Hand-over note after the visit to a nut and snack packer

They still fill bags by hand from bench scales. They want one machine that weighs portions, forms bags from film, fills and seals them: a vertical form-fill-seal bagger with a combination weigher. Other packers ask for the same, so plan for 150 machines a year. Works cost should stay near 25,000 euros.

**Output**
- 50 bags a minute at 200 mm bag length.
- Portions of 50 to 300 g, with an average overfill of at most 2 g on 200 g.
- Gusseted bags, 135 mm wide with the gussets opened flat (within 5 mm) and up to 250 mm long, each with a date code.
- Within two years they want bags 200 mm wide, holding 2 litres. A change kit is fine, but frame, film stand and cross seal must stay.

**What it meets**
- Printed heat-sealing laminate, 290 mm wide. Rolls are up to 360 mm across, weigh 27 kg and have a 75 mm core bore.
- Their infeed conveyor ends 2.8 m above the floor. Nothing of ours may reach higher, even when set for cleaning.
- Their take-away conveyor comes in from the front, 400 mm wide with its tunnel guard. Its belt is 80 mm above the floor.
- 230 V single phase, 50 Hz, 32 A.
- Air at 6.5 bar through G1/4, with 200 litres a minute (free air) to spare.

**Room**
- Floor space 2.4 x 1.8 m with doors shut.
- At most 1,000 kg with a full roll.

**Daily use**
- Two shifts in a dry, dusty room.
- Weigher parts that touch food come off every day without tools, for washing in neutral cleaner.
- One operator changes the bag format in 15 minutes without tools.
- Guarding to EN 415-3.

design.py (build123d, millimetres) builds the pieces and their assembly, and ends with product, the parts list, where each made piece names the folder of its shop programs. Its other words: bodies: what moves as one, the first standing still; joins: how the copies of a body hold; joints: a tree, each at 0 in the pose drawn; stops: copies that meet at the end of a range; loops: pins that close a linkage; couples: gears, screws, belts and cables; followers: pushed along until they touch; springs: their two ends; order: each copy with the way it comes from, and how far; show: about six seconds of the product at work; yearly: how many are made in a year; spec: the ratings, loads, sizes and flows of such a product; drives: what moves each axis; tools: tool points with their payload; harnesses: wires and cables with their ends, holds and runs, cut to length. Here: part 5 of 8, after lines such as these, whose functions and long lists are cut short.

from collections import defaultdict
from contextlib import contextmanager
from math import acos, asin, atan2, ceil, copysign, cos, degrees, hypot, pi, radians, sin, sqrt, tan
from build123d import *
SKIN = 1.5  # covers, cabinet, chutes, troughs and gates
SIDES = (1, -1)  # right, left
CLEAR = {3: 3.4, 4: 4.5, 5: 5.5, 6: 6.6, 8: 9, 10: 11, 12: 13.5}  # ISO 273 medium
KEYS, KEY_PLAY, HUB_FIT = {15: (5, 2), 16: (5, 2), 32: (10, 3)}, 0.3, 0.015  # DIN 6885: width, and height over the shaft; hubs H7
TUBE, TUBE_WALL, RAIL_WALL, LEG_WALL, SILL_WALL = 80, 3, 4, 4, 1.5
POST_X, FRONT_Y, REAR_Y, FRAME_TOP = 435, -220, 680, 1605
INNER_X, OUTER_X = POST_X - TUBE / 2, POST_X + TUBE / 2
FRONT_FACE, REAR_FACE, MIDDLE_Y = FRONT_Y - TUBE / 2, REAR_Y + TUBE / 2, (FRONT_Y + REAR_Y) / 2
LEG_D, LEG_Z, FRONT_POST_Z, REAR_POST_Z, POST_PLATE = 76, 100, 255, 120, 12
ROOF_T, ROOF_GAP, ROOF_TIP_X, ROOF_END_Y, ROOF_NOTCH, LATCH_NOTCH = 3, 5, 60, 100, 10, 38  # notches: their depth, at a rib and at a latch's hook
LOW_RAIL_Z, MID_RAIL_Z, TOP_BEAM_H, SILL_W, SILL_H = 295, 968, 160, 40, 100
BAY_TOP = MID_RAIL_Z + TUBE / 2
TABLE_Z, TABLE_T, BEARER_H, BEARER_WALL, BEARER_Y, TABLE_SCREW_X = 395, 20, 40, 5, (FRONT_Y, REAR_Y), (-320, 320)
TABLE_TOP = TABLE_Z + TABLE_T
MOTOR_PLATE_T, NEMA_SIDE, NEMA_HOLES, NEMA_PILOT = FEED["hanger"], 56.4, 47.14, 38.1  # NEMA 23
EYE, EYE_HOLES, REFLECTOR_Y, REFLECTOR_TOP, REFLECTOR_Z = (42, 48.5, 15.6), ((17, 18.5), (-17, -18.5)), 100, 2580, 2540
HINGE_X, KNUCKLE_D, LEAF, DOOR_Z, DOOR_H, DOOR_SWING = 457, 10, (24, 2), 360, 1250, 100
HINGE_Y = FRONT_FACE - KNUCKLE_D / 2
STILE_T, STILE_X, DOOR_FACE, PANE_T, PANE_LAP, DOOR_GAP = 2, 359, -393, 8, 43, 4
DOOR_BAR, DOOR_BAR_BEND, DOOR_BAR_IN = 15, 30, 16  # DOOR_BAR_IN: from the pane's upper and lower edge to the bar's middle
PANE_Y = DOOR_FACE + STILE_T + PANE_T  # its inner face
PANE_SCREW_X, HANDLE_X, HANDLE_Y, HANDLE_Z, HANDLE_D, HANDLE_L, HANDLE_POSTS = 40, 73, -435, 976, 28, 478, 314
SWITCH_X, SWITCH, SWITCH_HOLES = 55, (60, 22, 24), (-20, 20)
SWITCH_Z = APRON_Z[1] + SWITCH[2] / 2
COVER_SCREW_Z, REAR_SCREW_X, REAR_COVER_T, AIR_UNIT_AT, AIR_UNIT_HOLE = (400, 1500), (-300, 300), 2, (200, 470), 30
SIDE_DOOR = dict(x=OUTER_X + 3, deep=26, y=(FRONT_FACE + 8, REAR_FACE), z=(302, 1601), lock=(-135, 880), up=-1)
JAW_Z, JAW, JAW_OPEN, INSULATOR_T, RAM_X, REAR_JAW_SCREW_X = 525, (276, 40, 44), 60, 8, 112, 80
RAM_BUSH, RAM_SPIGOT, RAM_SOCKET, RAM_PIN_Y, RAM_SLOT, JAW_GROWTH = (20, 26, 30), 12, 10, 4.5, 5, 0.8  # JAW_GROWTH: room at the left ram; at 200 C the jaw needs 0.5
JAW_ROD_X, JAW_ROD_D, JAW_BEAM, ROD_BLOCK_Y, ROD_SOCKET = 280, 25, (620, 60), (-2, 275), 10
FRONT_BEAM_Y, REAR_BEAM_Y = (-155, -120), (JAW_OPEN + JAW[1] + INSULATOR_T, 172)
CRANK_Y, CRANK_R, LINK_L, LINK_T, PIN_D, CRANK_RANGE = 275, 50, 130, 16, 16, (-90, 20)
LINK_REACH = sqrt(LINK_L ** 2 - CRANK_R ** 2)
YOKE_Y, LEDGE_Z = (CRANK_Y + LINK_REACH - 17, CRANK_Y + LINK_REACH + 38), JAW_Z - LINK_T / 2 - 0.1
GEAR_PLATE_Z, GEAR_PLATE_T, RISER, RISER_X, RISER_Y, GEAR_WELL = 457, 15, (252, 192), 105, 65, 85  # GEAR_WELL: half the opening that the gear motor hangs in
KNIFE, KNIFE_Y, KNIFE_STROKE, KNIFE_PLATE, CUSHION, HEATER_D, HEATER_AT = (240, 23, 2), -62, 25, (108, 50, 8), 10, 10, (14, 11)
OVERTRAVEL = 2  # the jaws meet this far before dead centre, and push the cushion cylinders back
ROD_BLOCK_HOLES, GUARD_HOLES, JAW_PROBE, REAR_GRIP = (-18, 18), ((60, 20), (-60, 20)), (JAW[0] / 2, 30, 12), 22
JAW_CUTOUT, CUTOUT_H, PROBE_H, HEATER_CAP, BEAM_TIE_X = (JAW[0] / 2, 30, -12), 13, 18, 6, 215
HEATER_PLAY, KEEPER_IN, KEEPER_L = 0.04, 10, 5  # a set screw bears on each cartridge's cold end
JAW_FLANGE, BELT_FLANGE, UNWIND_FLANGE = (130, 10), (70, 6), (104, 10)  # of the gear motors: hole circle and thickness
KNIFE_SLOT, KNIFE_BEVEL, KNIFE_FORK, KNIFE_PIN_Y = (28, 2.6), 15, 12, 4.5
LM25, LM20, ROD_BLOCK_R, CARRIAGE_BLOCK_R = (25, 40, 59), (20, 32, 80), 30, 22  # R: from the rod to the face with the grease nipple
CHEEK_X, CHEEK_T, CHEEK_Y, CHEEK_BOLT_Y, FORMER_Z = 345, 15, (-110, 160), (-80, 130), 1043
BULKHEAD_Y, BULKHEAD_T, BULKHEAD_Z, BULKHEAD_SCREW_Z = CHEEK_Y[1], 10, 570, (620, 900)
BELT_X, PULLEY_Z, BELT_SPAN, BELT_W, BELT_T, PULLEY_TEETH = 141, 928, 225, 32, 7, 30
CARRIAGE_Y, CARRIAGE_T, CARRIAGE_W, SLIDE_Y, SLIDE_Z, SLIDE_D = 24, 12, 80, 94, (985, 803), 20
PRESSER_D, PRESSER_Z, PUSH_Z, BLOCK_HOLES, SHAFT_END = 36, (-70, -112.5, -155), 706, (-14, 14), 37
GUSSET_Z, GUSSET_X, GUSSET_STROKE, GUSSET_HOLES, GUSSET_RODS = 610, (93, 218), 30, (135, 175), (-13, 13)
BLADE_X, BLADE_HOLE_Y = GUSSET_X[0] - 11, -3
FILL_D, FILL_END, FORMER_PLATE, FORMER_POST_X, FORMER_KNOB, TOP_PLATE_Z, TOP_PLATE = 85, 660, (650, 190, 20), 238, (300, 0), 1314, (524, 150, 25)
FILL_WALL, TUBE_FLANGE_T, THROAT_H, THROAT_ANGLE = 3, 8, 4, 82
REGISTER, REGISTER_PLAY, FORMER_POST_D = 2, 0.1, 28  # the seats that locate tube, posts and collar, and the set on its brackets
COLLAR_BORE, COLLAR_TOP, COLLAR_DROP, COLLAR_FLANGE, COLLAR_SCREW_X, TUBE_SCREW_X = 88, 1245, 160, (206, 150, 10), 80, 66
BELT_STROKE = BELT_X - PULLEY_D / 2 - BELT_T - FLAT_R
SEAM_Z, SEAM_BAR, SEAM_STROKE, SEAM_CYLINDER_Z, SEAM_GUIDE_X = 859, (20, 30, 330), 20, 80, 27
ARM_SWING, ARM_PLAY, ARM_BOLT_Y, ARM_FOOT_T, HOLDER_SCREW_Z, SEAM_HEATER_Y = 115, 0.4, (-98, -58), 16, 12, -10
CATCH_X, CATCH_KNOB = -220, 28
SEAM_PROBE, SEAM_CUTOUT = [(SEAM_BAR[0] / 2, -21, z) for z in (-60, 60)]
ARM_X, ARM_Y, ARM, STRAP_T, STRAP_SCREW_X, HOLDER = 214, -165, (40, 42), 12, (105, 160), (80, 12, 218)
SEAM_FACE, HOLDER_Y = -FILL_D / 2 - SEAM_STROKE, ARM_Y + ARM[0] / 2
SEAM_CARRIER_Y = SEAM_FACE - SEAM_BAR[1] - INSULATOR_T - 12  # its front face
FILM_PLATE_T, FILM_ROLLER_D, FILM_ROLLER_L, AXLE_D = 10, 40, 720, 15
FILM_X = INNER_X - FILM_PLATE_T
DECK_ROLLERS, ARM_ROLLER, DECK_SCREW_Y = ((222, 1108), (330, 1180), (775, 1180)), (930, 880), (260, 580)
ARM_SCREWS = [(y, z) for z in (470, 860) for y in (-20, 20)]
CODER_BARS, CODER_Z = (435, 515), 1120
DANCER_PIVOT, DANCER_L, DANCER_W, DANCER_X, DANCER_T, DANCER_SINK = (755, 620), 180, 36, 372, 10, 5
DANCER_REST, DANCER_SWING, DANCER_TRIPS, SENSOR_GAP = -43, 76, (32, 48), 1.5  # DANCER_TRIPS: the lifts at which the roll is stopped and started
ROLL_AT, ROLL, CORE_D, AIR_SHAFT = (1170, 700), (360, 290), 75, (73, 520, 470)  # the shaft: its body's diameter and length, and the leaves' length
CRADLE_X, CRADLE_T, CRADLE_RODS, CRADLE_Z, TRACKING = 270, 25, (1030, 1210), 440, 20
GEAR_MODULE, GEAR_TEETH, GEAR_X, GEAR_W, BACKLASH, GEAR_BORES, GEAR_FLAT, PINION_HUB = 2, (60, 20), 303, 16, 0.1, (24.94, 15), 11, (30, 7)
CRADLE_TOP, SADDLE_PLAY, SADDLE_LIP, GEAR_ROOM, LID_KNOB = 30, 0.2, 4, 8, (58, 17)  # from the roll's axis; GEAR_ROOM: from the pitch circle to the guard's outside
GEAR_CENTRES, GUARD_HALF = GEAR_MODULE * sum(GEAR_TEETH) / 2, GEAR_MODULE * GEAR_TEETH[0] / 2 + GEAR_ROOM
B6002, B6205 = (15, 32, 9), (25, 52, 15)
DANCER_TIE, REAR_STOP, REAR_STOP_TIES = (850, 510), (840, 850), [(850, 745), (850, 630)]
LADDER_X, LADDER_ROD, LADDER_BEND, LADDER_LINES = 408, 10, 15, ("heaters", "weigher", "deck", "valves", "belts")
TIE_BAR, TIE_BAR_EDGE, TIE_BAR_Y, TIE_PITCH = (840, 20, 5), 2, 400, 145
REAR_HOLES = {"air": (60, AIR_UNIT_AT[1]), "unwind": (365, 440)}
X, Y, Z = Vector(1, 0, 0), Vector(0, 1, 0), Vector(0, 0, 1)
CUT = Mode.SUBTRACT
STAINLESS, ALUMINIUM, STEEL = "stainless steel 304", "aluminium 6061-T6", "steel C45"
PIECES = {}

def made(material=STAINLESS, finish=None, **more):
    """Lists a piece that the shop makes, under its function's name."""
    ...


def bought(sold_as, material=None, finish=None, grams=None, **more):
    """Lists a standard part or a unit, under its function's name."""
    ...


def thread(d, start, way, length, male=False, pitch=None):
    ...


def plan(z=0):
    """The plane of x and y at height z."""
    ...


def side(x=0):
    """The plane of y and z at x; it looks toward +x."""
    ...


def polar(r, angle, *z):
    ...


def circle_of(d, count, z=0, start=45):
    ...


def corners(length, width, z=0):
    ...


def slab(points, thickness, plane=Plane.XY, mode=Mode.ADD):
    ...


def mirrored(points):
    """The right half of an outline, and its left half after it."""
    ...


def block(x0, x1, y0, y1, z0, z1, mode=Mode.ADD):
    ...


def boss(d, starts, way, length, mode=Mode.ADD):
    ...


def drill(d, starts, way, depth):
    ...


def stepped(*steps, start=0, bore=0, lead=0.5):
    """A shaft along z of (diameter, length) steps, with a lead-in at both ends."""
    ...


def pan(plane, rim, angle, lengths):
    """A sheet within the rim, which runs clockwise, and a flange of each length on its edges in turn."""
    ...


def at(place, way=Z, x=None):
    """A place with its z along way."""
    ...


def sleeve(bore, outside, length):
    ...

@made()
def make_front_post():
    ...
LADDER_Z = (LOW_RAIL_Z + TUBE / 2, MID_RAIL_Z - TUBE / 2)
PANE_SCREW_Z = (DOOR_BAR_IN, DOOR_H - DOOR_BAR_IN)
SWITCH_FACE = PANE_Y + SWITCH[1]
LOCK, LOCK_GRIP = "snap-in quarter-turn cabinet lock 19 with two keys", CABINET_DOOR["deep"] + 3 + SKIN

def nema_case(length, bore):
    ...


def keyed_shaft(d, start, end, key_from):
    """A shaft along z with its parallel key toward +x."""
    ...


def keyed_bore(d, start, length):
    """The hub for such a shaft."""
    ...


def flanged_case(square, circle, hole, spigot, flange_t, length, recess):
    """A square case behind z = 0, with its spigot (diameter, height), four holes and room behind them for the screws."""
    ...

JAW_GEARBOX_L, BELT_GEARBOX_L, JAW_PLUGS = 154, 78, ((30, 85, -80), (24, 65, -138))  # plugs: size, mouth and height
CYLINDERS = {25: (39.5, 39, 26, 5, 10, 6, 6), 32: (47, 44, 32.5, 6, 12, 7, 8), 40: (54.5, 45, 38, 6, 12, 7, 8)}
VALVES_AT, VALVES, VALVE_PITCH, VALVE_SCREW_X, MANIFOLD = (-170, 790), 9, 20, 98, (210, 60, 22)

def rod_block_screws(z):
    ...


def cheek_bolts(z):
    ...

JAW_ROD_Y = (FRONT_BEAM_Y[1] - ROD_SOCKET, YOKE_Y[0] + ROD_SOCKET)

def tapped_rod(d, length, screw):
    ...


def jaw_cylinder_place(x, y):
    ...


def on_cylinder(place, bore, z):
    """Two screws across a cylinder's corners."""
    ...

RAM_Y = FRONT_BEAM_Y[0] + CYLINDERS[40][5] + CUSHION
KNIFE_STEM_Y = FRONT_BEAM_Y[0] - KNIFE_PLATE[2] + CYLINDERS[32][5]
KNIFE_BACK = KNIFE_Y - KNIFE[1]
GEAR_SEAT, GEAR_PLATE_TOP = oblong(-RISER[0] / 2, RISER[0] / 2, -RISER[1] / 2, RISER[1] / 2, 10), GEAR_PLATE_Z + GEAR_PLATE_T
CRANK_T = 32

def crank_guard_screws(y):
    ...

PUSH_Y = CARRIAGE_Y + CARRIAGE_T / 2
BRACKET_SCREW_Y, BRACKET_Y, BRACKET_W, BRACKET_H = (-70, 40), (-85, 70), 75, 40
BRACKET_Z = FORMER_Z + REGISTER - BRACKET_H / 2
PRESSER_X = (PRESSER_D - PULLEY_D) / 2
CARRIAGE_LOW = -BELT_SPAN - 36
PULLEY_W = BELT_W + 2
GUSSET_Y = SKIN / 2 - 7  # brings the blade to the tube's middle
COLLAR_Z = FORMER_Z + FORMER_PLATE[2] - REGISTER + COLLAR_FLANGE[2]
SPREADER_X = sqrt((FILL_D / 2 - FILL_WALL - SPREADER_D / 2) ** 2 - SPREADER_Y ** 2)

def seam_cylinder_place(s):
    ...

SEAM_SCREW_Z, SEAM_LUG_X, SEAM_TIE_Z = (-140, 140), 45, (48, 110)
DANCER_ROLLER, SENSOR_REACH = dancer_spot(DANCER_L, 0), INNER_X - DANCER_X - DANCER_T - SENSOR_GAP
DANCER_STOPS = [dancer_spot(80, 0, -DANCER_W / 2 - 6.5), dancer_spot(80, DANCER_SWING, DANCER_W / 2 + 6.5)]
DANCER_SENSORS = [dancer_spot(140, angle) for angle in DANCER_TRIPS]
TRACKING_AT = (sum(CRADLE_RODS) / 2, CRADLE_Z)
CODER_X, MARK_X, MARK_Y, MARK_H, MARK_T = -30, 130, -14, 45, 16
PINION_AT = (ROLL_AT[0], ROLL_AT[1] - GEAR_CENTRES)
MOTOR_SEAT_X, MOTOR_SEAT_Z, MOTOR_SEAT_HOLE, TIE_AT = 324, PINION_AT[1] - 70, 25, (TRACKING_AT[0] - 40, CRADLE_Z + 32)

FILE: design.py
@made(ALUMINIUM)
def make_cradle_tie():
    return tapped_rod(40, 2 * CRADLE_X, 10)


SHAFT_SEAT_X = CRADLE_X + (CRADLE_T - B6205[2]) / 2


FILM_SHAFT = "leaf-type air shaft for cores of 75, 520 long, with tyre valve and steel journals 25 in sealed ball bearings 6205, 100 N m at 6 bar"


@bought(FILM_SHAFT, "steel", "steel", 90)
def make_shaft_bearing_outer():
    return sleeve(33.7, B6205[1], B6205[2])


@bought(FILM_SHAFT, "steel and aluminium", "aluminium", 4900)
def make_film_shaft():
    """Its three leaves are drawn blown up, gripping the core. Let down, they free the roll, which slides off over the left bearing."""
    d, long, leaves = AIR_SHAFT
    journal = [(33.6, B6205[2]), (30, SHAFT_SEAT_X - long / 2), (d, (long - leaves) / 2)]
    with BuildPart() as shaft:
        stepped((B6205[0], 5), *journal, (CORE_D + 0.06, leaves), *journal[::-1], (B6205[0], GEAR_X + GEAR_W - SHAFT_SEAT_X - B6205[2]), start=-SHAFT_SEAT_X - B6205[2] - 5, lead=1)
        with PolarLocations(d / 2, 3):
            Box(4, 3, leaves, mode=CUT)
        drill(10, [(d / 2, 0, -(long + leaves) / 4)], -X, 6)  # valve
        block(GEAR_FLAT, 15, -10, 10, GEAR_X, GEAR_X + GEAR_W, CUT)  # a flat for the gear
    return shaft.part


@bought("roll of laminated film 290 wide, 360 across, on a core of 75", "PP", "#d8dadd plastic", 27000, prop=True)
def make_film_roll():
    return sleeve(CORE_D, *ROLL)


def spur_gear(teeth):
    """Involute teeth of 20 degrees, one on +x."""
    pitch = GEAR_MODULE * teeth / 2
    base, root, tip = pitch * cos(radians(20)), pitch - 1.25 * GEAR_MODULE, pitch + GEAR_MODULE
    involute = lambda r: tan(acos(min(base / r, 1))) - acos(min(base / r, 1))
    half = lambda r: degrees((pi * GEAR_MODULE / 2 - BACKLASH) / (2 * pitch) + involute(pitch) - involute(r))
    radii = [root + (tip - root) * k / 5 for k in range(6)]
    with BuildSketch() as section:
        with BuildLine():
            for k in range(teeth):
                middle, after = 360 * k / teeth, 360 * (k + 1) / teeth
                for s in SIDES:
                    Spline(*[polar(r, middle + s * half(r)) for r in radii])
                ThreePointArc(polar(tip, middle - half(tip)), polar(tip, middle), polar(tip, middle + half(tip)))
                ThreePointArc(polar(root, middle + half(root)), polar(root, (middle + after) / 2), polar(root, after - half(root)))
        make_face()
    extrude(section.sketch, GEAR_W, dir=Z)


@made("PA6 cast", "white plastic")
def make_roll_gear():
    with BuildPart() as gear:
        spur_gear(GEAR_TEETH[0])
        with BuildSketch():
            Circle(GEAR_BORES[0] / 2)
            with Locations((GEAR_FLAT + 2, 0)):
                Rectangle(4, 20, mode=CUT)
        extrude(amount=GEAR_W, mode=CUT)
    return gear.part


PINION_SCREW_Z = GEAR_W + PINION_HUB[1] / 2


@made(STEEL, "blackened steel")
def make_unwind_pinion():
    with BuildPart() as pinion:
        spur_gear(GEAR_TEETH[1])
        boss(PINION_HUB[0], [(0, 0, GEAR_W)], Z, PINION_HUB[1])
        keyed_bore(GEAR_BORES[1], 0, GEAR_W + PINION_HUB[1])  # keyed hub 15
        drill(4, [(0, 0, PINION_SCREW_Z)], X, PINION_HUB[0] / 2)
    return pinion.part


@made(ALUMINIUM)
def make_unwind_motor_seat():
    """About the pinion's axis, with the motor's face at z = 0 and +y up."""
    stand, low = MOTOR_SEAT_X + 10 - CRADLE_X - CRADLE_T, MOTOR_SEAT_Z - PINION_AT[1]
    with BuildPart() as seat:
        slab([(46, 0), (46, -10), (low + 14, -10), (low + 14, -stand), (low - 14, -stand), (low - 14, 0)], 92, side(-46))
        drill(36.1, [(0, 0, 0)], -Z, 10)
        drill(6, circle_of(UNWIND_FLANGE[0], 4), -Z, 10)
        drill(CLEAR[8], [(s * MOTOR_SEAT_HOLE, low, 0) for s in SIDES], -Z, stand)
        drill(5, [(x, GUARD_SEAT, GUARD_OUT) for x in GEAR_GUARD_HOLES], -Y, 10)
    return seat.part


GUARD_SEAT, GUARD_W, GEAR_GUARD_HOLES = MOTOR_SEAT_Z + 14 - PINION_AT[1], 28, (-38, 38)
GUARD_OUT = CRADLE_X + CRADLE_T + 0.5 + GUARD_W / 2 - MOTOR_SEAT_X - 10


@made()
def make_gear_guard():
    """A case round both gears, which the cheek closes; the film shaft lifts out at its top."""
    half, low, top = GUARD_HALF - 2 * SKIN, 2 * SKIN, GEAR_CENTRES - GUARD_SEAT + GUARD_HALF
    with BuildPart() as guard:
        pan(plan(GUARD_W / 2 - SKIN), [(half, top), (half, low), (-half, low), (-half, top)], -90, [GUARD_W - 2 * SKIN] * 3)
        drill(GEAR_BORES[1] + 9, [(0, -GUARD_SEAT, 0)], Z, GUARD_W)
        drill(CLEAR[5], [(x, 0, 0) for x in GEAR_GUARD_HOLES], Y, SKIN)
    return guard.part


@made()
def make_gear_lid():
    """About the roll's axis, from the cheek's inner face. It shuts the gear guard, and its fork keeps the shaft in the saddle."""
    half, far, ends, fork = GUARD_HALF, CRADLE_T + 0.5 + GUARD_W, GUARD_HALF - CRADLE_TOP - SKIN, 19
    with BuildPart() as lid:
        pan(plan(GUARD_HALF), [(far, -half), (SKIN, -half), (SKIN, half), (far, half)], -90, [ends, GUARD_HALF, ends])
        slab(mirrored([(fork, -fork), (fork, fork, fork - 1)]), SKIN, side(-SKIN), CUT)
        drill(CLEAR[8], [(0, *LID_KNOB)], -X, SKIN)
    return lid.part


UNWIND_MOTOR = "AC gear motor 90 frame with brake, 230 V 90 W, 7.5:1, 190 rpm, 3.5 N m"
TRACKER = "captive stepper linear actuator NEMA 23 with step and direction driver, stroke 50, 400 N, 24 V"


@bought(UNWIND_MOTOR, "aluminium and steel", "light grey paint", 4600)
def make_unwind_motor_case():
    with BuildPart() as case:
        flanged_case(90, UNWIND_FLANGE[0], 6.6, (36, 4), UNWIND_FLANGE[1], 75, 65)
        boss(88, [(0, 0, -75)], -Z, 120)
        block(-25, 25, 40, 70, -150, -95)  # terminal box
        drill(15.2, [(0, 0, 4)], -Z, 54)
    return case.part


@bought(UNWIND_MOTOR, STEEL, "steel", 110)
def make_unwind_motor_shaft():
    with BuildPart() as shaft:
        keyed_shaft(15, -48, 38, 12)
    return shaft.part


TRACKER_REACH = INNER_X - CRADLE_X - CRADLE_T


@bought(TRACKER, "steel and aluminium", "black paint", 1100)
def make_tracking_motor_case():
    return nema_case(100, 12.1)


@bought(TRACKER, STAINLESS, "stainless steel", 140, threads=[thread(8, (0, 0, TRACKER_REACH), Z, 15, True)])
def make_tracking_motor_rod():
    with BuildPart() as rod:
        stepped((12, TRACKER_REACH + 60), (8, 15), start=-60)
    return rod.part


# ---- Putting it together. Each put() places copies, gives them to a body and writes their step of the order.

PLACES, BODIES, ORDER = defaultdict(list), defaultdict(list, frame=[]), [[]]
JOINS, JOINTS, STOPS, LOOPS, COUPLES, FOLLOWERS, SPRINGS, DRIVES = [], [], [], [], [], [], [], []
DATUM = [Location()]


def point(place):
    """A point of the unit in hand, in the machine's frame."""
    return [round(v, 4) for v in (DATUM[-1] * Pos(place)).position]


def direction(way):
    return [round(v, 6) for v in (DATUM[-1] * Pos(way)).position - DATUM[-1].position]


@contextmanager
def datum(place):
    """Places and ways inside count from this place."""
    DATUM.append(DATUM[-1] * place)
    yield
    DATUM.pop()


def step(names, *moves, **how):
    """The moves lead from the copies' place outward."""
    if len(moves) == 1:
        how |= {"from": direction(moves[0].normalized()), "travel": round(moves[0].length)}
    elif moves:
        how["path"] = [direction(move) for move in moves]
    ORDER[-1].append({"put": names, **how})


@contextmanager
def group(name, *moves, **how):
    """What is put inside is built aside, and goes in as one."""
    ORDER.append([])
    yield
    steps = ORDER.pop()
    ORDER[-1].append({"group": name, "steps": steps})
    step(["@" + name], *moves, **how)


def copy_of(piece, place=Location(), body="frame"):
    PLACES[piece].append(DATUM[-1] * place)
    BODIES[body].append(f"{piece}-{len(PLACES[piece])}")
    return BODIES[body][-1]


def put(piece, place=Location(), *moves, body="frame", **joins):
    """One copy; weld=, press= and the like name the copies that it is joined to."""
    name = copy_of(piece, place, body)
    step([name], *moves)
    for kind, others in joins.items():
        JOINS.extend([name, other, kind] for other in ([others] if isinstance(others, str) else others))
    return name


def put_unit(parts, place, *moves):
    """The parts of one bought unit, as {piece: body}."""
    names = [copy_of(piece, place, body) for piece, body in parts.items()]
    step(names, *moves)
    return names

def fasten(kind, d, length, seats, out, body="frame", further=()):
    """Screws whose heads bear at the seats and point along out; further: the rest of their way out.
    Those of the vibrators and of all moving bodies are set with thread locker, as are link pins, rams and studs."""
    piece = f"{kind} M{d}x{length}"
    standard = {CAP: "ISO4762", BUTTON: "ISO7380", HEX: "ISO4017", FLANGED: "hexagon flange bolt DIN 6921", GRUB: "ISO4026"}[kind]
    PIECES[piece] = {"bought": f"{standard} M{d}x{length}", "material": STAINLESS, "finish": "stainless steel"}
    if kind == FLANGED:
        PIECES[piece]["threads"] = [thread(d, (0, 0, 0), -Z, length, True)]
    names = [copy_of(piece, at(seat, out), body) for seat in seats]
    step(names, out * (length + 2), *further)
    return names


def fit_earth_stud(place, sheet, grip):
    """Pressed in from below; its nut holds the rings of the earth wires down on the sheet."""
    put("Earth stud", Pos(place), Z * -30, press=sheet)
    put("Earth nut", Pos(place) * Pos(0, 0, grip), Z * 30)


def joint(name, kind, place, axis, span=None, on="frame", **more):
    """A joint that moves the body of the same name."""
    JOINTS.append({"name": name, "type": kind, "on": on, "moves": name, "at": point(place), "axis": direction(axis), **({"range": list(span)} if span else {}), **more})


def stop(name, value, *between):
    STOPS.append({"joint": name, "at": value, "between": list(between)})


def drive(name, by, rated, peak, speed, **more):
    DRIVES.append({"joint": name, "by": list(by), "rated": rated, "peak": peak, "speed": speed, "brake": False, **more})


CAP, BUTTON, HEX, FLANGED, GRUB = "Cap screw", "Button screw", "Hex bolt", "Flange bolt", "Set screw"
HERE = Location()


def facing(s, x=0, y=0, z=0):
    """A place at the right (s = 1), or turned about z for the left."""
    return at((s * x, y, z), Z, X * s)


def turned_over(s, x=0, y=0, z=0):
    """A place at the right (s = 1), or turned about y for the left."""
    return at((s * x, y, z), Z * s, X * s)


def hand(s):
    return "right" if s > 0 else "left"


# ---- The bagger

def build_frame():
    def weld_side(s, low_rail):
        rear = put("Rear post", facing(s, POST_X, REAR_Y, REAR_POST_Z + POST_PLATE))
        rails = [put(piece, facing(s, POST_X, MIDDLE_Y, z), Y * -50, weld=rear) for piece, z in ((low_rail, LOW_RAIL_Z), ("Side rail", MID_RAIL_Z))]
        rails.append(put("Top beam", facing(s, POST_X, MIDDLE_Y, FRAME_TOP - TOP_BEAM_H / 2), Y * -50, weld=rear))
        near = put("Front post", facing(s, POST_X, FRONT_Y, FRONT_POST_Z + POST_PLATE), Y * -50, weld=rails)
        for part, y, z in ((near, FRONT_Y, FRONT_POST_Z), (rear, REAR_Y, REAR_POST_Z))[::-1]:
            plate = put("Post plate", Pos(s * POST_X, y, z), Z * -30, weld=part)
        leg = put("Front leg", Pos(s * POST_X, FRONT_Y, LEG_Z + POST_PLATE), Z * -30, weld=plate)
        put("Leg plate", Pos(s * POST_X, FRONT_Y, LEG_Z), Z * -30, weld=leg)
        put("Side sill", Pos(s * (INNER_X + 8 + SILL_W / 2), MIDDLE_Y, FRONT_POST_Z - SILL_H / 2), X * -s * 100, weld=[rails[0], rear])
        return near, rear

    right = weld_side(1, "Side rail")
    members = [put("Cross rail", Pos(0, REAR_Y, z), X * -50, weld=right[1]) for z in (LOW_RAIL_Z, MID_RAIL_Z, FRAME_TOP - TUBE / 2)]
    members += [put("Table bearer", Pos(0, y, TABLE_Z - BEARER_H / 2), X * -50, weld=part) for y, part in zip(BEARER_Y, right)]
    with group("left side frame", X * -100):
        left = weld_side(-1, "Switch rail")
    JOINS.extend([member, left[member != members[3]], "weld"] for member in members)
    put("Cable ladder", Pos(LADDER_X, 0, 0), X * 100, weld=["Side rail-1", "Side rail-2"])
    put("Tie bar", Pos(0, TIE_BAR_Y, LADDER_Z[1]), Z * -30, weld=["Side rail-2", "Side rail-3"])
    put("Rear roof", Pos(0, 0, FRAME_TOP), Z * 20, weld=[right[1], left[1], members[2], "Top beam-1", "Top beam-2"])
    for s, number in zip(SIDES, (1, 2)):
        put("Corner roof", turned_over(s, z=FRAME_TOP + ROOF_T * (s < 0)), Z * 20, weld=[f"Front post-{number}", f"Top beam-{number}"])
    put("Front apron", HERE, Y * -30, weld=members[3])
    put("Lock keeper", Pos(LOCK_GRIP - SIDE_DOOR["x"] - SIDE_DOOR["deep"] - 3, FRONT_Y + TUBE / 2, SIDE_DOOR["lock"][1]), X * -40, weld=left[0])
    for s in SIDES:
        for y, z in ((FRONT_Y, LEG_Z), (REAR_Y, REAR_POST_Z)):
            with datum(Pos(s * POST_X, y, 0)), group(f"foot {len(PLACES['Foot nut']) + 1}", Z * -100):
                put_unit({"Levelling foot": "frame", "Foot pad": "frame"}, HERE)
                put("Foot nut", Pos(0, 0, z - 18), Z * 110)


def fit_heater(piece, place, body):
    """The cartridge slides in along z; its set screw comes from +x."""
    with datum(place):
        put(piece, HERE, Z * -335, body=body)
        fasten(GRUB, 4, KEEPER_L, [((HEATER_D - HEATER_PLAY) / 2 + KEEPER_L, 0, KEEPER_IN)], X, body)


def fit_jaw(place, body, name, *moves):
    with datum(place), group(name, *moves):
        put("Sealing jaw", body=body)
        for s in SIDES:
            fit_heater("Jaw heater", at((JAW[0] / 2, HEATER_AT[0], s * HEATER_AT[1]), -X, Z * s), body)
        put("Thermocouple", at(JAW_PROBE, X), X * 20, body=body)
        put("Thermal cutout", at(JAW_CUTOUT, X, Z), X * 20, body=body)


def fit_table_blocks():
    with datum(Pos(0, 0, JAW_Z)):
        for s in SIDES:
            for y in ROD_BLOCK_Y:
                seat = put("Rod block", Pos(s * JAW_ROD_X, y, 0), Z * 50)
                put("Jaw bushing", at((s * JAW_ROD_X, y - LM25[2] / 2, 0), Y), Y * -70, glue=seat)  # retaining compound in the H7 seat
                put("Grease nipple", Pos(s * JAW_ROD_X, y, ROD_BLOCK_R), Z * 10)
        fasten(CAP, 10, 40, rod_block_screws(TABLE_Z - JAW_Z), -Z)
    put("Gear riser", Pos(0, CRANK_Y, TABLE_TOP), Z * 150)
    put("Gear plate", Pos(0, CRANK_Y, GEAR_PLATE_Z), Z * 150)
    put("Crank wall", HERE, Z * 150)
    for s, seat in zip(SIDES, (GEAR_PLATE_TOP, GEAR_PLATE_TOP + SKIN)):
        fasten(HEX, 10, 75, [(x * RISER_X, CRANK_Y + s * RISER_Y, seat) for x in SIDES], Z)


def build_jaws():
    """Rams and knife stem are tightened on their piston rods on the bench. Jaw and knife then slide on, and are pinned from above."""
    near, slide = FRONT_BEAM_Y[0], "front jaw slide"
    with datum(Pos(0, 0, JAW_Z)):
        with group("jaw slide", Y * -700):
            beam = put("Front beam", body=slide)
            for s in SIDES:
                put("Ram bush", at((s * RAM_X, FRONT_BEAM_Y[1], 0), -Y), Y * 40, body=slide, press=beam)
                put("Jaw rod", at((s * JAW_ROD_X, sum(JAW_ROD_Y) / 2, 0), Y), Y * 30, body=slide)
            fasten(HEX, 12, 45, [(s * JAW_ROD_X, near, 0) for s in SIDES], -Y, slide)
            for s in SIDES:
                place = jaw_cylinder_place(s * RAM_X, near)
                with group(f"{hand(s)} cushion", Y * -80):
                    cushion = put_unit({"Cushion cylinder body": slide, "Cushion cylinder rod": "front jaw"}, place)
                    put("Jaw ram", at((s * RAM_X, RAM_Y, 0), Y, X), Y * 30, body="front jaw")
                fasten(CAP, 6, 30, on_cylinder(place, 40, 18), Y, slide)
            place = jaw_cylinder_place(0, near - KNIFE_PLATE[2])
            put("Knife plate", place, Y * -30, body=slide)
            with group("knife cylinder", Y * -110):
                cutter = put_unit({"Knife cylinder body": slide, "Short cylinder rod": "knife"}, place)
                stem = put("Knife stem", at((0, KNIFE_STEM_Y, 0), Y, X), Y * 30, body="knife")
            fasten(CAP, 6, 30, on_cylinder(place, 32, 18), Y, slide)
            put("Jaw insulator", Pos(0, OVERTRAVEL - REAR_BEAM_Y[0], 0), Y * 50, body="front jaw")
            fit_jaw(at((0, OVERTRAVEL - JAW_OPEN, 0), -Z, X), "front jaw", "front heated jaw", Y * -50)
            fasten(CAP, 4, 40, [(s * RAM_X, OVERTRAVEL - JAW_OPEN - JAW[1] + RAM_PIN_Y, JAW[2] / 2) for s in SIDES], Z, "front jaw")
            put("Knife", Pos(0, KNIFE_BACK, 0), Y * 40, body="knife")
            put("Knife pin", Pos(0, KNIFE_BACK + KNIFE_PIN_Y, -4), Z * 40, body="knife", press=stem)
            put("Jaw guard", Pos(0, near, JAW_BEAM[1] / 2), Z * 20, body=slide)
            fasten(BUTTON, 5, 10, [(x, near + y, JAW_BEAM[1] / 2 + SKIN) for x, y in GUARD_HOLES], Z, slide)
        threaded_on = ORDER[-1].pop()  # the rear beam is held between the blocks before the rods go through
        with group("rear jaw", Z * 100):
            beam = put("Rear beam", body="rear jaw")
            for s in SIDES:
                put("Jaw bushing", at((s * JAW_ROD_X, (sum(REAR_BEAM_Y) - LM25[2]) / 2, 0), Y), Y * 70, body="rear jaw", glue=beam)
                put("Grease nipple", Pos(s * JAW_ROD_X, sum(REAR_BEAM_Y) / 2, JAW_BEAM[1] / 2), Z * 10, body="rear jaw")
            put("Jaw insulator", Pos(0, JAW_OPEN + JAW[1], 0), Y * -20, body="rear jaw")
            fit_jaw(Pos(0, JAW_OPEN, 0), "rear jaw", "rear heated jaw", Y * -30)
            fasten(CAP, 8, 40, [(s * REAR_JAW_SCREW_X, REAR_BEAM_Y[0] + REAR_GRIP, 0) for s in SIDES], Y, "rear jaw")
        ORDER[-1].append(threaded_on)
        put("Jaw yoke", HERE, Y * 100, body=slide)
        fasten(HEX, 12, 65, [(s * JAW_ROD_X, YOKE_Y[1], 0) for s in SIDES], Y, slide)
        travel = (LINK_REACH - link_reach(CRANK_RANGE[1]), link_reach(CRANK_RANGE[0]) - LINK_REACH)
        joint(slide, "slide", (JAW_ROD_X, 0, 0), Y, (-travel[0], travel[1]))
        joint("rear jaw", "slide", (JAW_ROD_X, sum(REAR_BEAM_Y) / 2, 0), -Y, (-2 * travel[0], 2 * travel[1]), on=slide)
        joint("front jaw", "slide", (RAM_X, near, 0), Y, (-CUSHION, 0), on=slide)
        joint("knife", "slide", (0, near, 0), Y, (0, KNIFE_STROKE), on=slide)
        drive("front jaw", cushion, 1500, 1630, 100)
        drive("knife", cutter, 480, 520, 500)


def link_reach(angle):
    """From the crank's axis to a beam's pin."""
    return sqrt(LINK_L ** 2 - (CRANK_R * cos(radians(angle))) ** 2) - CRANK_R * sin(radians(angle))


def fit_servo(kind, place, length, screws, on, out, ratio):
    """A gear motor with its flange at place; screws: circle, flange, size and length."""
    rotor, (circle, flange_t, d, long) = f"{out} rotor", screws
    with datum(place):
        case, output, shaft = copy_of(f"{kind} gear motor", HERE, on), copy_of(f"{kind} gearbox shaft", HERE, out), copy_of(f"{kind} motor shaft", Pos(0, 0, -length), rotor)
        step([case, output, shaft], Z * -120)
        for x, y, z in circle_of(circle, 4, -flange_t):
            fasten(CAP, d, long, [(x, y, z)], -Z, on, further=[Z * (long + 43 - length), Vector(x, y) * 0.8, Z * -300])
        joint(rotor, "hinge", (0, 0, -length), Z, on=on)
    COUPLES.append({"follows": rotor, "drive": out, "ratio": ratio, "between": [shaft, output], "unit": True})
    return case, shaft


def build_jaw_drive():
    with datum(Pos(0, CRANK_Y, 0)):
        motor = fit_servo("Jaw", at((0, 0, GEAR_PLATE_Z), Z, Y), JAW_GEARBOX_L, (*JAW_FLANGE, 8, 25), "frame", "jaw crank", 20)
        put("Jaw crank", at((0, 0, LEDGE_Z), Z, Y), Z * 100, body="jaw crank")
        fasten(GRUB, 8, 12, [(0, 31, LEDGE_Z - CRANK_T / 2)], Y, "jaw crank")
        joint("jaw crank", "hinge", (0, 0, GEAR_PLATE_Z), Z, CRANK_RANGE, after={"front jaw": -OVERTRAVEL})  # it is the rear jaw that pushes the front one back
        drive("jaw crank", motor, 135, 290, 600)
        for s, body, beam in ((1, "rear link", "rear jaw"), (-1, "front link", "front jaw slide")):
            ends = [Vector(s * CRANK_R, 0, LEDGE_Z), Vector(0, -s * LINK_REACH, LEDGE_Z)]
            through_wall = [(ends[0] - ends[1]) / 2] if s > 0 else []
            with group(body, *through_wall, Z * 80):
                link = put("Jaw link", at(ends[0] + Z * 0.1, Z, ends[1] - ends[0]), body=body)
                for end in ends:
                    put("Link bush", Pos(end + Z * 0.1), Z * 30, body=body, press=link)
            for end, owner in zip(ends, ("jaw crank", beam)):
                put("Link pin", Pos(end), Z * 80, body=owner)
            joint(body, "hinge", ends[0] + Z * (LINK_T / 2), Z, on="jaw crank")
            LOOPS.append({"between": [body, beam], "at": point(ends[1] + Z * (LINK_T / 2)), "axis": [0, 0, 1]})


def fit_bearing(place, inner, outer, shaft, housing, *moves):
    """inner, outer: the bodies of its rings; shaft, housing: the copies that they are pressed on and in."""
    rings = put_unit({"Small bearing inner": inner, "Small bearing outer": outer}, place, *moves)
    JOINS.extend([ring, seat, "press"] for ring, seat in zip(rings, (shaft, housing)))


def build_belt_unit(s):
    body, pulley, idler = [f"{hand(s)} {name}" for name in ("carriage", "belt", "idler")]
    back, half = CARRIAGE_Y + CARRIAGE_T, PULLEY_W / 2 - 1
    with datum(Pos(s * BELT_X, 0, PULLEY_Z)), group(body, X * -700):
        put("Carriage plate", facing(s, y=PUSH_Y), body=body)
        motor = fit_servo("Belt", at((0, back, 0), -Y, X), BELT_GEARBOX_L, (*BELT_FLANGE, 5, 16), body, pulley, 5)
        for up, z in zip(SIDES, SLIDE_Z):
            place = turned_over(up, 0, SLIDE_Y, z - PULLEY_Z)
            seat = put("Carriage block", place, X * 100, body=body)
            put("Grease nipple", place * Pos(0, 0, CARRIAGE_BLOCK_R), Z * up * 10, body=body)
            put("Carriage bushing", at((-LM20[2] / 2, SLIDE_Y, z - PULLEY_Z), X), X * 90, body=body, glue=seat)
            fasten(CAP, 6, 25, [(x, CARRIAGE_Y, z - PULLEY_Z) for x in BLOCK_HOLES], -Y, body)
        for z in PRESSER_Z:
            put("Pressure roller", at((s * PRESSER_X, CARRIAGE_Y, z), -Y), Y * -60, body=body)
        with datum(at((0, 0, -BELT_SPAN), -Y, Z)):
            with group(idler, Z * 80):
                wheel, axle = put("Idler pulley", body=idler), copy_of("Idler axle", HERE, body)
                for way in SIDES:
                    fit_bearing(at((0, 0, way * (half - B6002[2])), Z * way), body, idler, axle, wheel, Z * way * 30)
                step([axle], Z * -50)
                fasten(FLANGED, 8, 12, [(0, 0, half)], Z, body)
            put("Axle nut", at((0, 0, -back), -Z), Z * -30, body=body)
            joint(idler, "hinge", (0, 0, 0), Z, on=body)
        fasten(CAP, 6, 45, [(0, PUSH_Y, CARRIAGE_LOW)], -Z, body)
        with datum(at((0, 0, 0), -Y, X)):
            driver = put("Drive pulley", HERE, Z * 50, body=pulley)
            put("Pulley washer", Pos(0, 0, SHAFT_END - back), Z * 30, body=pulley)
            fasten(BUTTON, 5, 12, [(0, 0, SHAFT_END + 3 - back)], Z, pulley)
            joint(pulley, "hinge", (0, 0, -back), Z, on=body)
        belt = copy_of("Pull belt", HERE, body)
        step([belt], in_place="wound")  # the endless belt is slipped over both pulleys while the idler is slack
        put("Push rod", at((s * CARRIAGE_W / 2, PUSH_Y, PUSH_Z - PULLEY_Z), X * s), X * s * 30, body=body)
        joint(body, "slide", (0, SLIDE_Y, SLIDE_Z[1] - PULLEY_Z), X * -s, (0, round(BELT_STROKE, 2)))
    COUPLES.append({"follows": idler, "drive": pulley, "between": [wheel, driver], "belt": belt})
    drive(pulley, motor, 6.1, 18, 3600)


def belt_cylinder_place(s):
    return at((s * (CHEEK_X - CYLINDERS[25][1] - 50), PUSH_Y, PUSH_Z), X * -s, Z)


def fit_cheek(s):
    outside = s * (CHEEK_X + CHEEK_T)
    fasten(CAP, 8, 30, [(outside, SLIDE_Y, z) for z in SLIDE_Z], X * s)
    fasten(CAP, 5, 25, on_cylinder(belt_cylinder_place(s), 25, -CYLINDERS[25][1] - 50 - CHEEK_T), X * s)
    put("Former bracket", turned_over(s, CHEEK_X, 0, BRACKET_Z), Z * 50)
    fasten(CAP, 8, 30, [(outside, y, BRACKET_Z) for y in BRACKET_SCREW_Y], X * s)


def fit_belt_cylinder(s):
    body = f"{hand(s)} carriage"
    drive(body, put_unit({"Belt cylinder body": "frame", "Belt cylinder rod": body}, belt_cylinder_place(s), X * -60), 120, 295, 200)  # at 2.5 and 6 bar


def build_pull_station():
    rear = BULKHEAD_Y + BULKHEAD_T
    put("Cheek", Pos(CHEEK_X + CHEEK_T / 2, 0, 0))
    for z in SLIDE_Z:
        put("Carriage rod", at((0, SLIDE_Y, z), X), X * -30)
    fit_belt_cylinder(1)
    fit_cheek(1)
    for s in SIDES:
        build_belt_unit(s)
    fit_belt_cylinder(-1)
    put("Cheek", Pos(-CHEEK_X - CHEEK_T / 2, 0, 0), X * -30)
    fit_cheek(-1)
    put("Bulkhead", Pos(0, BULKHEAD_Y, 0), Y * 100)
    fasten(CAP, 8, 25, [(s * (CHEEK_X + CHEEK_T / 2), rear, z) for s in SIDES for z in BULKHEAD_SCREW_Z], Y)
    put("Valve island", at((VALVES_AT[0], rear, VALVES_AT[1]), Y, -X), Y * 30)
    fasten(CAP, 5, 30, [(VALVES_AT[0] - s * VALVE_SCREW_X, rear + 22, VALVES_AT[1] + s * 20) for s in SIDES], Y)
    for s in SIDES:
        body = f"{hand(s)} gusset"
        with datum(turned_over(s, 0, GUSSET_Y, GUSSET_Z)):
            with group(body, Y * -200):
                put("Gusset bracket", Pos(sum(GUSSET_HOLES) / 2, 10, 0))
                cylinder = put_unit({"Gusset cylinder body": "frame", "Gusset cylinder rods": body}, HERE, Y * -30)
                fasten(CAP, 5, 25, [(x, -5, 0) for x in GUSSET_HOLES], -Y)
                put("Gusset blade", Pos(BLADE_X, 0, 0), X * -20, body=body)
                fasten(BUTTON, 4, 8, [(BLADE_X - SKIN, BLADE_HOLE_Y, z) for z in GUSSET_RODS], -X, body)
            fasten(CAP, 8, 25, [(x, rear - GUSSET_Y, 0) for x in GUSSET_HOLES], Y)
            joint(body, "slide", (GUSSET_X[0], 0, 0), -X, (0, GUSSET_STROKE))
        drive(body, cylinder, 240, 260, 300)


def build_bagger():
    with group("table", Z * 290, Y * -1100):
        put("Table", Pos(0, 0, TABLE_Z))
        fit_table_blocks()
        build_jaws()
        build_jaw_drive()
        with group("pull station", Z * 300):
            build_pull_station()
        fasten(CAP, 8, 40, cheek_bolts(TABLE_Z), -Z)
        put("Crank guard", HERE, Y * 380)
        fasten(BUTTON, 5, 10, crank_guard_screws(BULKHEAD_Y + BULKHEAD_T + SKIN), Y)
    put("Outlet guard", Pos(0, 0, TABLE_TOP), Z * 10, Y * -520)
    for y, s, seat in zip(BEARER_Y, SIDES, (TABLE_TOP + SKIN, TABLE_TOP)):
        fasten(CAP, 8, 30, [(x, y, seat) for x in TABLE_SCREW_X], Z, further=[Y * -s * 150])


def build_former():
    plate_top = FORMER_Z + FORMER_PLATE[2]
    with group("forming set", Z * 3, Y * -500):
        put("Former base", Pos(0, 0, FORMER_Z))
        with group("collar", Z * 50):
            seat = put("Collar flange", Pos(0, 0, plate_top - REGISTER))
            put("Forming collar", Pos(0, 0, COLLAR_Z), Z * 30, weld=seat)
        for s in SIDES:
            fasten(HEX, 8, 25, [(s * COLLAR_SCREW_X, 0, COLLAR_Z)], Z)
            put("Former post", Pos(s * FORMER_POST_X, 0, (plate_top + TOP_PLATE_Z) / 2), Z * 30)
        fasten(CAP, 10, 30, [(s * FORMER_POST_X, 0, FORMER_Z + 10) for s in SIDES], -Z)
        with group("fill tube", Z * 800):
            tube = put("Fill tube", Pos(0, 0, FILL_END))
            put("Tube flange", Pos(0, 0, TOP_PLATE_Z - TUBE_FLANGE_T), Z * 20, weld=tube)
            for s in SIDES:
                put("Bag spreader", Pos(s * SPREADER_X, 0, FILL_END), Z * -40, weld=tube)
            put("Seam anvil", Pos(0, 0, FILL_END), Y * -20, glue=tube)
            put("Former top", Pos(0, 0, TOP_PLATE_Z), Z * 20)
            fasten(HEX, 8, 20, [(s * TUBE_SCREW_X, 0, TOP_PLATE_Z - TUBE_FLANGE_T) for s in SIDES], -Z)
        fasten(CAP, 10, 30, [(s * FORMER_POST_X, 0, TOP_PLATE_Z + 10) for s in SIDES], Z)
    for s in SIDES:
        put("Star knob", Pos(s * FORMER_KNOB[0], FORMER_KNOB[1], plate_top), Z * 40)


def build_sealer():
    arm, bar, catch, half = "sealer arm", "seam bar", "sealer catch", ARM[1] / 2
    with datum(Pos(0, 0, SEAM_Z)):
        for s, piece in zip(SIDES, ("Sealer bracket", "Sealer rest")):
            put(piece, HERE, Y * -150)
            fasten(CAP, 8, 30, [(s * (CHEEK_X - ARM_FOOT_T), y, 0) for y in ARM_BOLT_Y], X * -s, further=[Z * 60, Y * -300])
        with group(arm, Y * -250):
            beam = put("Sealer arm", Pos(0, ARM_Y, 0), body=arm)
            for s in SIDES:
                put("Seam bush", at((s * SEAM_GUIDE_X, HOLDER_Y, 0), -Y), Y * -50, body=arm, press=beam)
            put("Lower strap", Pos(ARM_X, ARM_Y, -half - STRAP_T), Z * -20, body=arm)
            strap = put("Upper strap", Pos(ARM_X, ARM_Y, half), Z * 20, body=arm)
            fasten(HEX, 8, 65, [(x, ARM_Y, half + STRAP_T) for x in STRAP_SCREW_X], Z, arm)
            put("Sealer holder", Pos(0, HOLDER_Y, 0), Y * 20, body=arm)
            fasten(CAP, 6, 25, [(0, HOLDER_Y + HOLDER[1], s * HOLDER_SCREW_Z) for s in SIDES], Y, arm)
            for s in SIDES:
                place = Pos(0, HOLDER_Y, 0) * seam_cylinder_place(s)
                cylinder = put_unit({"Seam cylinder body": arm, "Short cylinder rod": bar}, place, Y * -30)
                fasten(CAP, 6, 25, on_cylinder(place, 32, HOLDER[1]), Y, arm)
                put("Seam stud", at((0, SEAM_CARRIER_Y, s * SEAM_CYLINDER_Z), -Y), Y * 40, body=bar)
            put("Seam carrier", Pos(0, SEAM_CARRIER_Y, 0), Y * 30, body=bar)
            for s in SIDES:
                put("Seam guide", at((s * SEAM_GUIDE_X, SEAM_CARRIER_Y, 0), -Y), Y * -140, body=bar)
            put("Seam insulator", Pos(0, SEAM_CARRIER_Y + 12, 0), Y * 20, body=bar)
            put("Seam bar", Pos(0, SEAM_FACE, 0), Y * 20, body=bar)
            fasten(CAP, 5, 30, [(0, SEAM_CARRIER_Y, z) for z in SEAM_SCREW_Z], -Y, bar)
            fit_heater("Seam heater", at((0, SEAM_FACE + SEAM_HEATER_Y, SEAM_BAR[2] / 2), -Z, -X), bar)
            put("Thermocouple", at(Y * SEAM_FACE + SEAM_PROBE, X), X * 20, body=bar)
            put("Thermal cutout", at(Y * SEAM_FACE + SEAM_CUTOUT, X, Z), X * 20, body=bar)
        put("Sealer pin", at((ARM_X, ARM_Y, half + STRAP_T), -Z), Z * 90, body=arm, press=strap)
        put("Sealer catch", Pos(CATCH_X, ARM_Y, half), Z * 60, body=catch)
        joint(catch, "slide", (CATCH_X, ARM_Y, half / 2), Z, (0, 60), on=arm, comes_out=True)
        stop(catch, 0, "Sealer catch-1", beam)
        joint(arm, "hinge", (ARM_X, ARM_Y, 0), Z, (0, ARM_SWING), after={"right door": DOOR_SWING, "left door": DOOR_SWING, catch: 35}, holds_by="hand")
        stop(arm, 0, beam, "Sealer rest-1")
        joint(bar, "slide", (SEAM_GUIDE_X, ARM_Y, 0), Y, (0, SEAM_STROKE), on=arm)
        drive(bar, cylinder, 400, 1040, 300)


def fit_film_roller(spot, axle, half, on, *moves):
    body = f"film roller {len(PLACES['Film roller']) + 1}"
    put_unit({axle: on, "Film roller": body}, at((0, *spot), X), *moves)
    joint(body, "hinge", (0, *spot), X, on=on)
    kind, grip = (BUTTON, DANCER_T - DANCER_SINK) if on == "dancer" else (HEX, FILM_PLATE_T)
    for s in SIDES:
        fasten(kind, 8, 20, [(s * (half + grip), *spot)], X * s, on)


def build_roller_deck():
    for s in SIDES:
        put("Roller plate", Pos(s * (FILM_X + FILM_PLATE_T / 2), 0, 0), X * -s * 20, Z * 100, Y * 700)
        fasten(HEX, 8, 20, [(s * FILM_X, y, MID_RAIL_Z) for y in DECK_SCREW_Y], X * -s, further=[Z * 350, Y * 600])
    put("Bay cover", Pos(0, 0, BAY_TOP), Z * 40, Y * 700)
    fasten(BUTTON, 5, 10, [(x, REAR_Y, BAY_TOP + SKIN) for x in REAR_SCREW_X], Z)
    fasten(BUTTON, 5, 10, [(0, BULKHEAD_Y + BULKHEAD_T + SKIN, BAY_TOP - 16)], Y, further=[Z * -150, Y * 700])
    with group("coder", Z * 50, Y * 500):
        put("Date coder", Pos(CODER_X, sum(CODER_BARS) / 2, CODER_Z))
        for y in CODER_BARS:
            put("Coder bar", at((0, y, CODER_Z), X), X * 500)
        with datum(Pos(MARK_X, CODER_BARS[0], CODER_Z)):
            put("Mark holder", HERE, X * 300)
            put("Photo sensor", at((MARK_T / 2, MARK_Y, MARK_H), X, Z), X * 20, Z * 100)
            fasten(CAP, 4, 25, [(MARK_T / 2 + EYE[2], MARK_Y + v, MARK_H - u) for u, v in EYE_HOLES], X)
        fasten(GRUB, 8, 12, [(x, CODER_BARS[0], CODER_Z - 22) for x in (CODER_X, MARK_X)], -Z)
    for s in SIDES:
        fasten(HEX, 8, 20, [(s * INNER_X, y, CODER_Z) for y in CODER_BARS], X * s)
    for spot in DECK_ROLLERS:
        fit_film_roller(spot, "Roller axle", FILM_X, "frame", Z * 200, Y * 700)


def build_unwind():
    with group("rear cover", Y * 30):
        cover = put("Rear cover", Pos(0, REAR_FACE, 0))
        for x, z in REAR_HOLES.values():
            put("Cover grommet", at((x, REAR_FACE, z), Y), Y * 20, snap=cover)
        with datum(at((AIR_UNIT_AT[0], REAR_FACE + REAR_COVER_T, AIR_UNIT_AT[1]), Y, -X)):
            put("Air service unit", HERE, Z * 30)
            fasten(BUTTON, 5, 8, [(0, s * AIR_UNIT_HOLE, -REAR_COVER_T) for s in SIDES], -Z)
    fasten(BUTTON, 5, 10, [(x, REAR_FACE + REAR_COVER_T, z) for x in REAR_SCREW_X for z in (LOW_RAIL_Z, MID_RAIL_Z)], Y)
    heading, cheeks = Vector(0, *DANCER_ROLLER) - Vector(0, *DANCER_PIVOT), ("Cradle cheek", "Left cradle cheek")
    with group("unwind stand", Y * 200):
        def fit_arm(s, *moves):
            with group(f"{hand(s)} unwind arm", *moves):
                arm = put("Unwind arm", Pos(s * (FILM_X + FILM_PLATE_T / 2), 0, 0))
                put("Dancer bush", at((s * FILM_X, *DANCER_PIVOT), X * s), X * -s * 20, press=arm)

        fit_arm(1)
        pins = fasten(CAP, 8, 10, [(FILM_X, *spot) for spot in DANCER_STOPS], -X)
        for y in CRADLE_RODS:
            put("Cradle rod", at((0, y, CRADLE_Z), X), X * -30)
        fasten(HEX, 10, 30, [(INNER_X, y, CRADLE_Z) for y in CRADLE_RODS], X)
        with group("dancer", X * -60):
            shaft = put("Dancer shaft", at((0, *DANCER_PIVOT), X), body="dancer")
            arms = [put("Dancer arm", at((s * DANCER_X, *DANCER_PIVOT), X * s, heading), X * s * 40, body="dancer", weld=shaft) for s in SIDES]
            joint("dancer", "hinge", (0, *DANCER_PIVOT), X, (0, DANCER_SWING), holds_by="load")
            fit_film_roller(DANCER_ROLLER, "Dancer axle", DANCER_X, "dancer", Y * 100)
        for angle, pin in zip((0, DANCER_SWING), pins):
            stop("dancer", angle, arms[0], pin)
        with group("cradle", X * -750):
            put("Cradle tie", at((0, *TIE_AT), X), body="tracking")
            for s, piece in zip(SIDES, cheeks):
                cheek = put(piece, Pos(s * (CRADLE_X + CRADLE_T / 2), 0, 0), X * s * 30, body="tracking")
                fasten(CAP, 10, 40, [(s * (CRADLE_X + CRADLE_T), *TIE_AT)], X * s, "tracking")
                for y in CRADLE_RODS:
                    put("Cradle bush", at((s * CRADLE_X, y, CRADLE_Z), X * s), X * s * 40, body="tracking", press=cheek)
        fit_arm(-1, X * -40)
        fasten(HEX, 10, 30, [(-INNER_X, y, CRADLE_Z) for y in CRADLE_RODS], -X)
    for s in SIDES:
        fasten(CAP, 6, 16, [(s * FILM_X, REAR_Y + y, z) for y, z in ARM_SCREWS], X * -s)
    fit_film_roller(ARM_ROLLER, "Roller axle", FILM_X, "frame", Y * 200)
    for spot in DANCER_SENSORS:
        put("Proximity switch", at((INNER_X, *spot), X), X * 30)
    put_unit({"Rear stop case": "frame", "Rear stop head": "frame"}, at((INNER_X, *REAR_STOP), X, -Z), X * 30)
    tracker = put_unit({"Tracking motor case": "frame", "Tracking motor rod": "tracking"}, at((INNER_X, *TRACKING_AT), -X, Y), X * 150)
    fasten(CAP, 4, 12, [(INNER_X + 5, TRACKING_AT[0] + y, CRADLE_Z + z) for y, z, _ in corners(NEMA_HOLES, NEMA_HOLES)[:2]], X)
    joint("tracking", "slide", (CRADLE_X, CRADLE_RODS[0], CRADLE_Z), X, (-TRACKING, TRACKING))
    drive("tracking", tracker, 400, 400, 10)
    with datum(at((MOTOR_SEAT_X + 10, *PINION_AT), X, Y)):
        with group("unwind drive", Y * 200):
            put("Unwind motor seat", body="tracking")
            mesh = Rot(0, 180, 0) * Rot(0, 0, 180 / GEAR_TEETH[1])
            motor = [copy_of("Unwind motor case", Rot(0, 180, 0), "tracking"), copy_of("Unwind motor shaft", mesh, "unwind pinion")]
            step(motor, Z * 50)
            fasten(CAP, 6, 20, circle_of(UNWIND_FLANGE[0], 4, UNWIND_FLANGE[1]), Z, "tracking", further=[Z * 200])
            put("Gear guard", Pos(0, GUARD_SEAT, GUARD_OUT), Z * -40, body="tracking")
            fasten(BUTTON, 5, 8, [(x, GUARD_SEAT + SKIN, GUARD_OUT) for x in GEAR_GUARD_HOLES], Y, "tracking")
            with datum(mesh * Pos(0, 0, MOTOR_SEAT_X + 10 - GEAR_X - GEAR_W)):
                pinion = put("Unwind pinion", HERE, Z * 30, body="unwind pinion")
                fasten(GRUB, 4, 5, [(GEAR_BORES[1] / 2 + KEYS[15][1] + 5, 0, PINION_SCREW_Z)], X, "unwind pinion")
        fasten(HEX, 8, 60, [(s * MOTOR_SEAT_HOLE, MOTOR_SEAT_Z - PINION_AT[1], 0) for s in SIDES], Z, "tracking")
        joint("unwind pinion", "hinge", (0, 0, 0), Z, on="tracking")
    with datum(at((0, *ROLL_AT), X, Y)), group("film roll", Y * 140, X * 400):
        shaft = copy_of("Film shaft", HERE, "film roll")
        rings = [copy_of("Shaft bearing outer", at((0, 0, s * SHAFT_SEAT_X), Z * s), "tracking") for s in SIDES]
        step([shaft, *rings])
        JOINS.extend([ring, cheek + "-1", "rests"] for ring, cheek in zip(rings, cheeks))
        gear = put("Roll gear", Pos(0, 0, GEAR_X), Z * 30, body="film roll", press=shaft)
        put("Film roll", Pos(0, 0, -ROLL[1] / 2), Z * -500, body="film roll", clamp=shaft)
        joint("film roll", "hinge", (0, 0, 0), Z, on="tracking")
    with datum(Pos(CRADLE_X, *ROLL_AT)):
        put("Gear lid", HERE, Z * 80, body="tracking")
        put("Star knob", at((-SKIN, *LID_KNOB), -X), X * -35, body="tracking")
    COUPLES.append({"follows": "unwind pinion", "drive": "film roll", "ratio": -GEAR_TEETH[0] / GEAR_TEETH[1], "between": [pinion, gear]})
    drive("film roll", motor, 10, 15, 380, brake=True)


def fit_door_switch(place):
    """Its face lies at the place, and looks toward -y."""
    with datum(place):
        switch = put("Door switch", HERE, Y * -100)
        fasten(CAP, 4, 30, [(x, SWITCH[1] / 2, SWITCH[2] / 2) for x in SWITCH_HOLES], Z)
    return switch


def fit_door_target(place, door, switch):
    with datum(place):
        target = put("Door target", HERE, Y * 20, body=door)
        fasten(CAP, 4, 20, [(x, -7.5, 0) for x in SWITCH_HOLES], Y, door)
    stop(door, 0, target, switch)


def hang_front_door(s):
    body, place = f"{hand(s)} door", turned_over(s, HINGE_X, HINGE_Y, DOOR_Z + DOOR_H / 2)
    catch = Pos(s * SWITCH_X, SWITCH_FACE, SWITCH_Z)
    switch = fit_door_switch(catch)
    with group(body, Y * -200):
        leaves = put_unit({"Front hinge post leaf": "frame", "Front hinge door leaf": body}, place)
        stile = put("Door stile", place, Vector(-s * 50, -50, 0), body=body, weld=leaves[1])
        rail = put("Door rail", turned_over(s, 0, PANE_Y + DOOR_BAR / 2, DOOR_Z + DOOR_H / 2), X * -s * 100, body=body, weld=stile)
        put("Door pane", facing(s, 0, PANE_Y - PANE_T / 2, DOOR_Z), X * -s * 50, Y * -50, body=body, glue=[stile, rail])
        fasten(BUTTON, 5, 16, [(s * PANE_SCREW_X, PANE_Y - PANE_T, DOOR_Z + z) for z in PANE_SCREW_Z], -Y, body)
        fit_door_target(catch, body, switch)
        put("Door handle", Pos(s * HANDLE_X, PANE_Y - PANE_T, HANDLE_Z), Y * -30, body=body)
        fasten(FLANGED, 6, 16, [(s * HANDLE_X, PANE_Y, HANDLE_Z + end * HANDLE_POSTS / 2) for end in SIDES], Y, body)
    JOINS.append([leaves[0], f"Front post-{SIDES.index(s) + 1}", "weld"])
    joint(body, "hinge", place.position, Z * s, (0, DOOR_SWING), holds_by="hand")
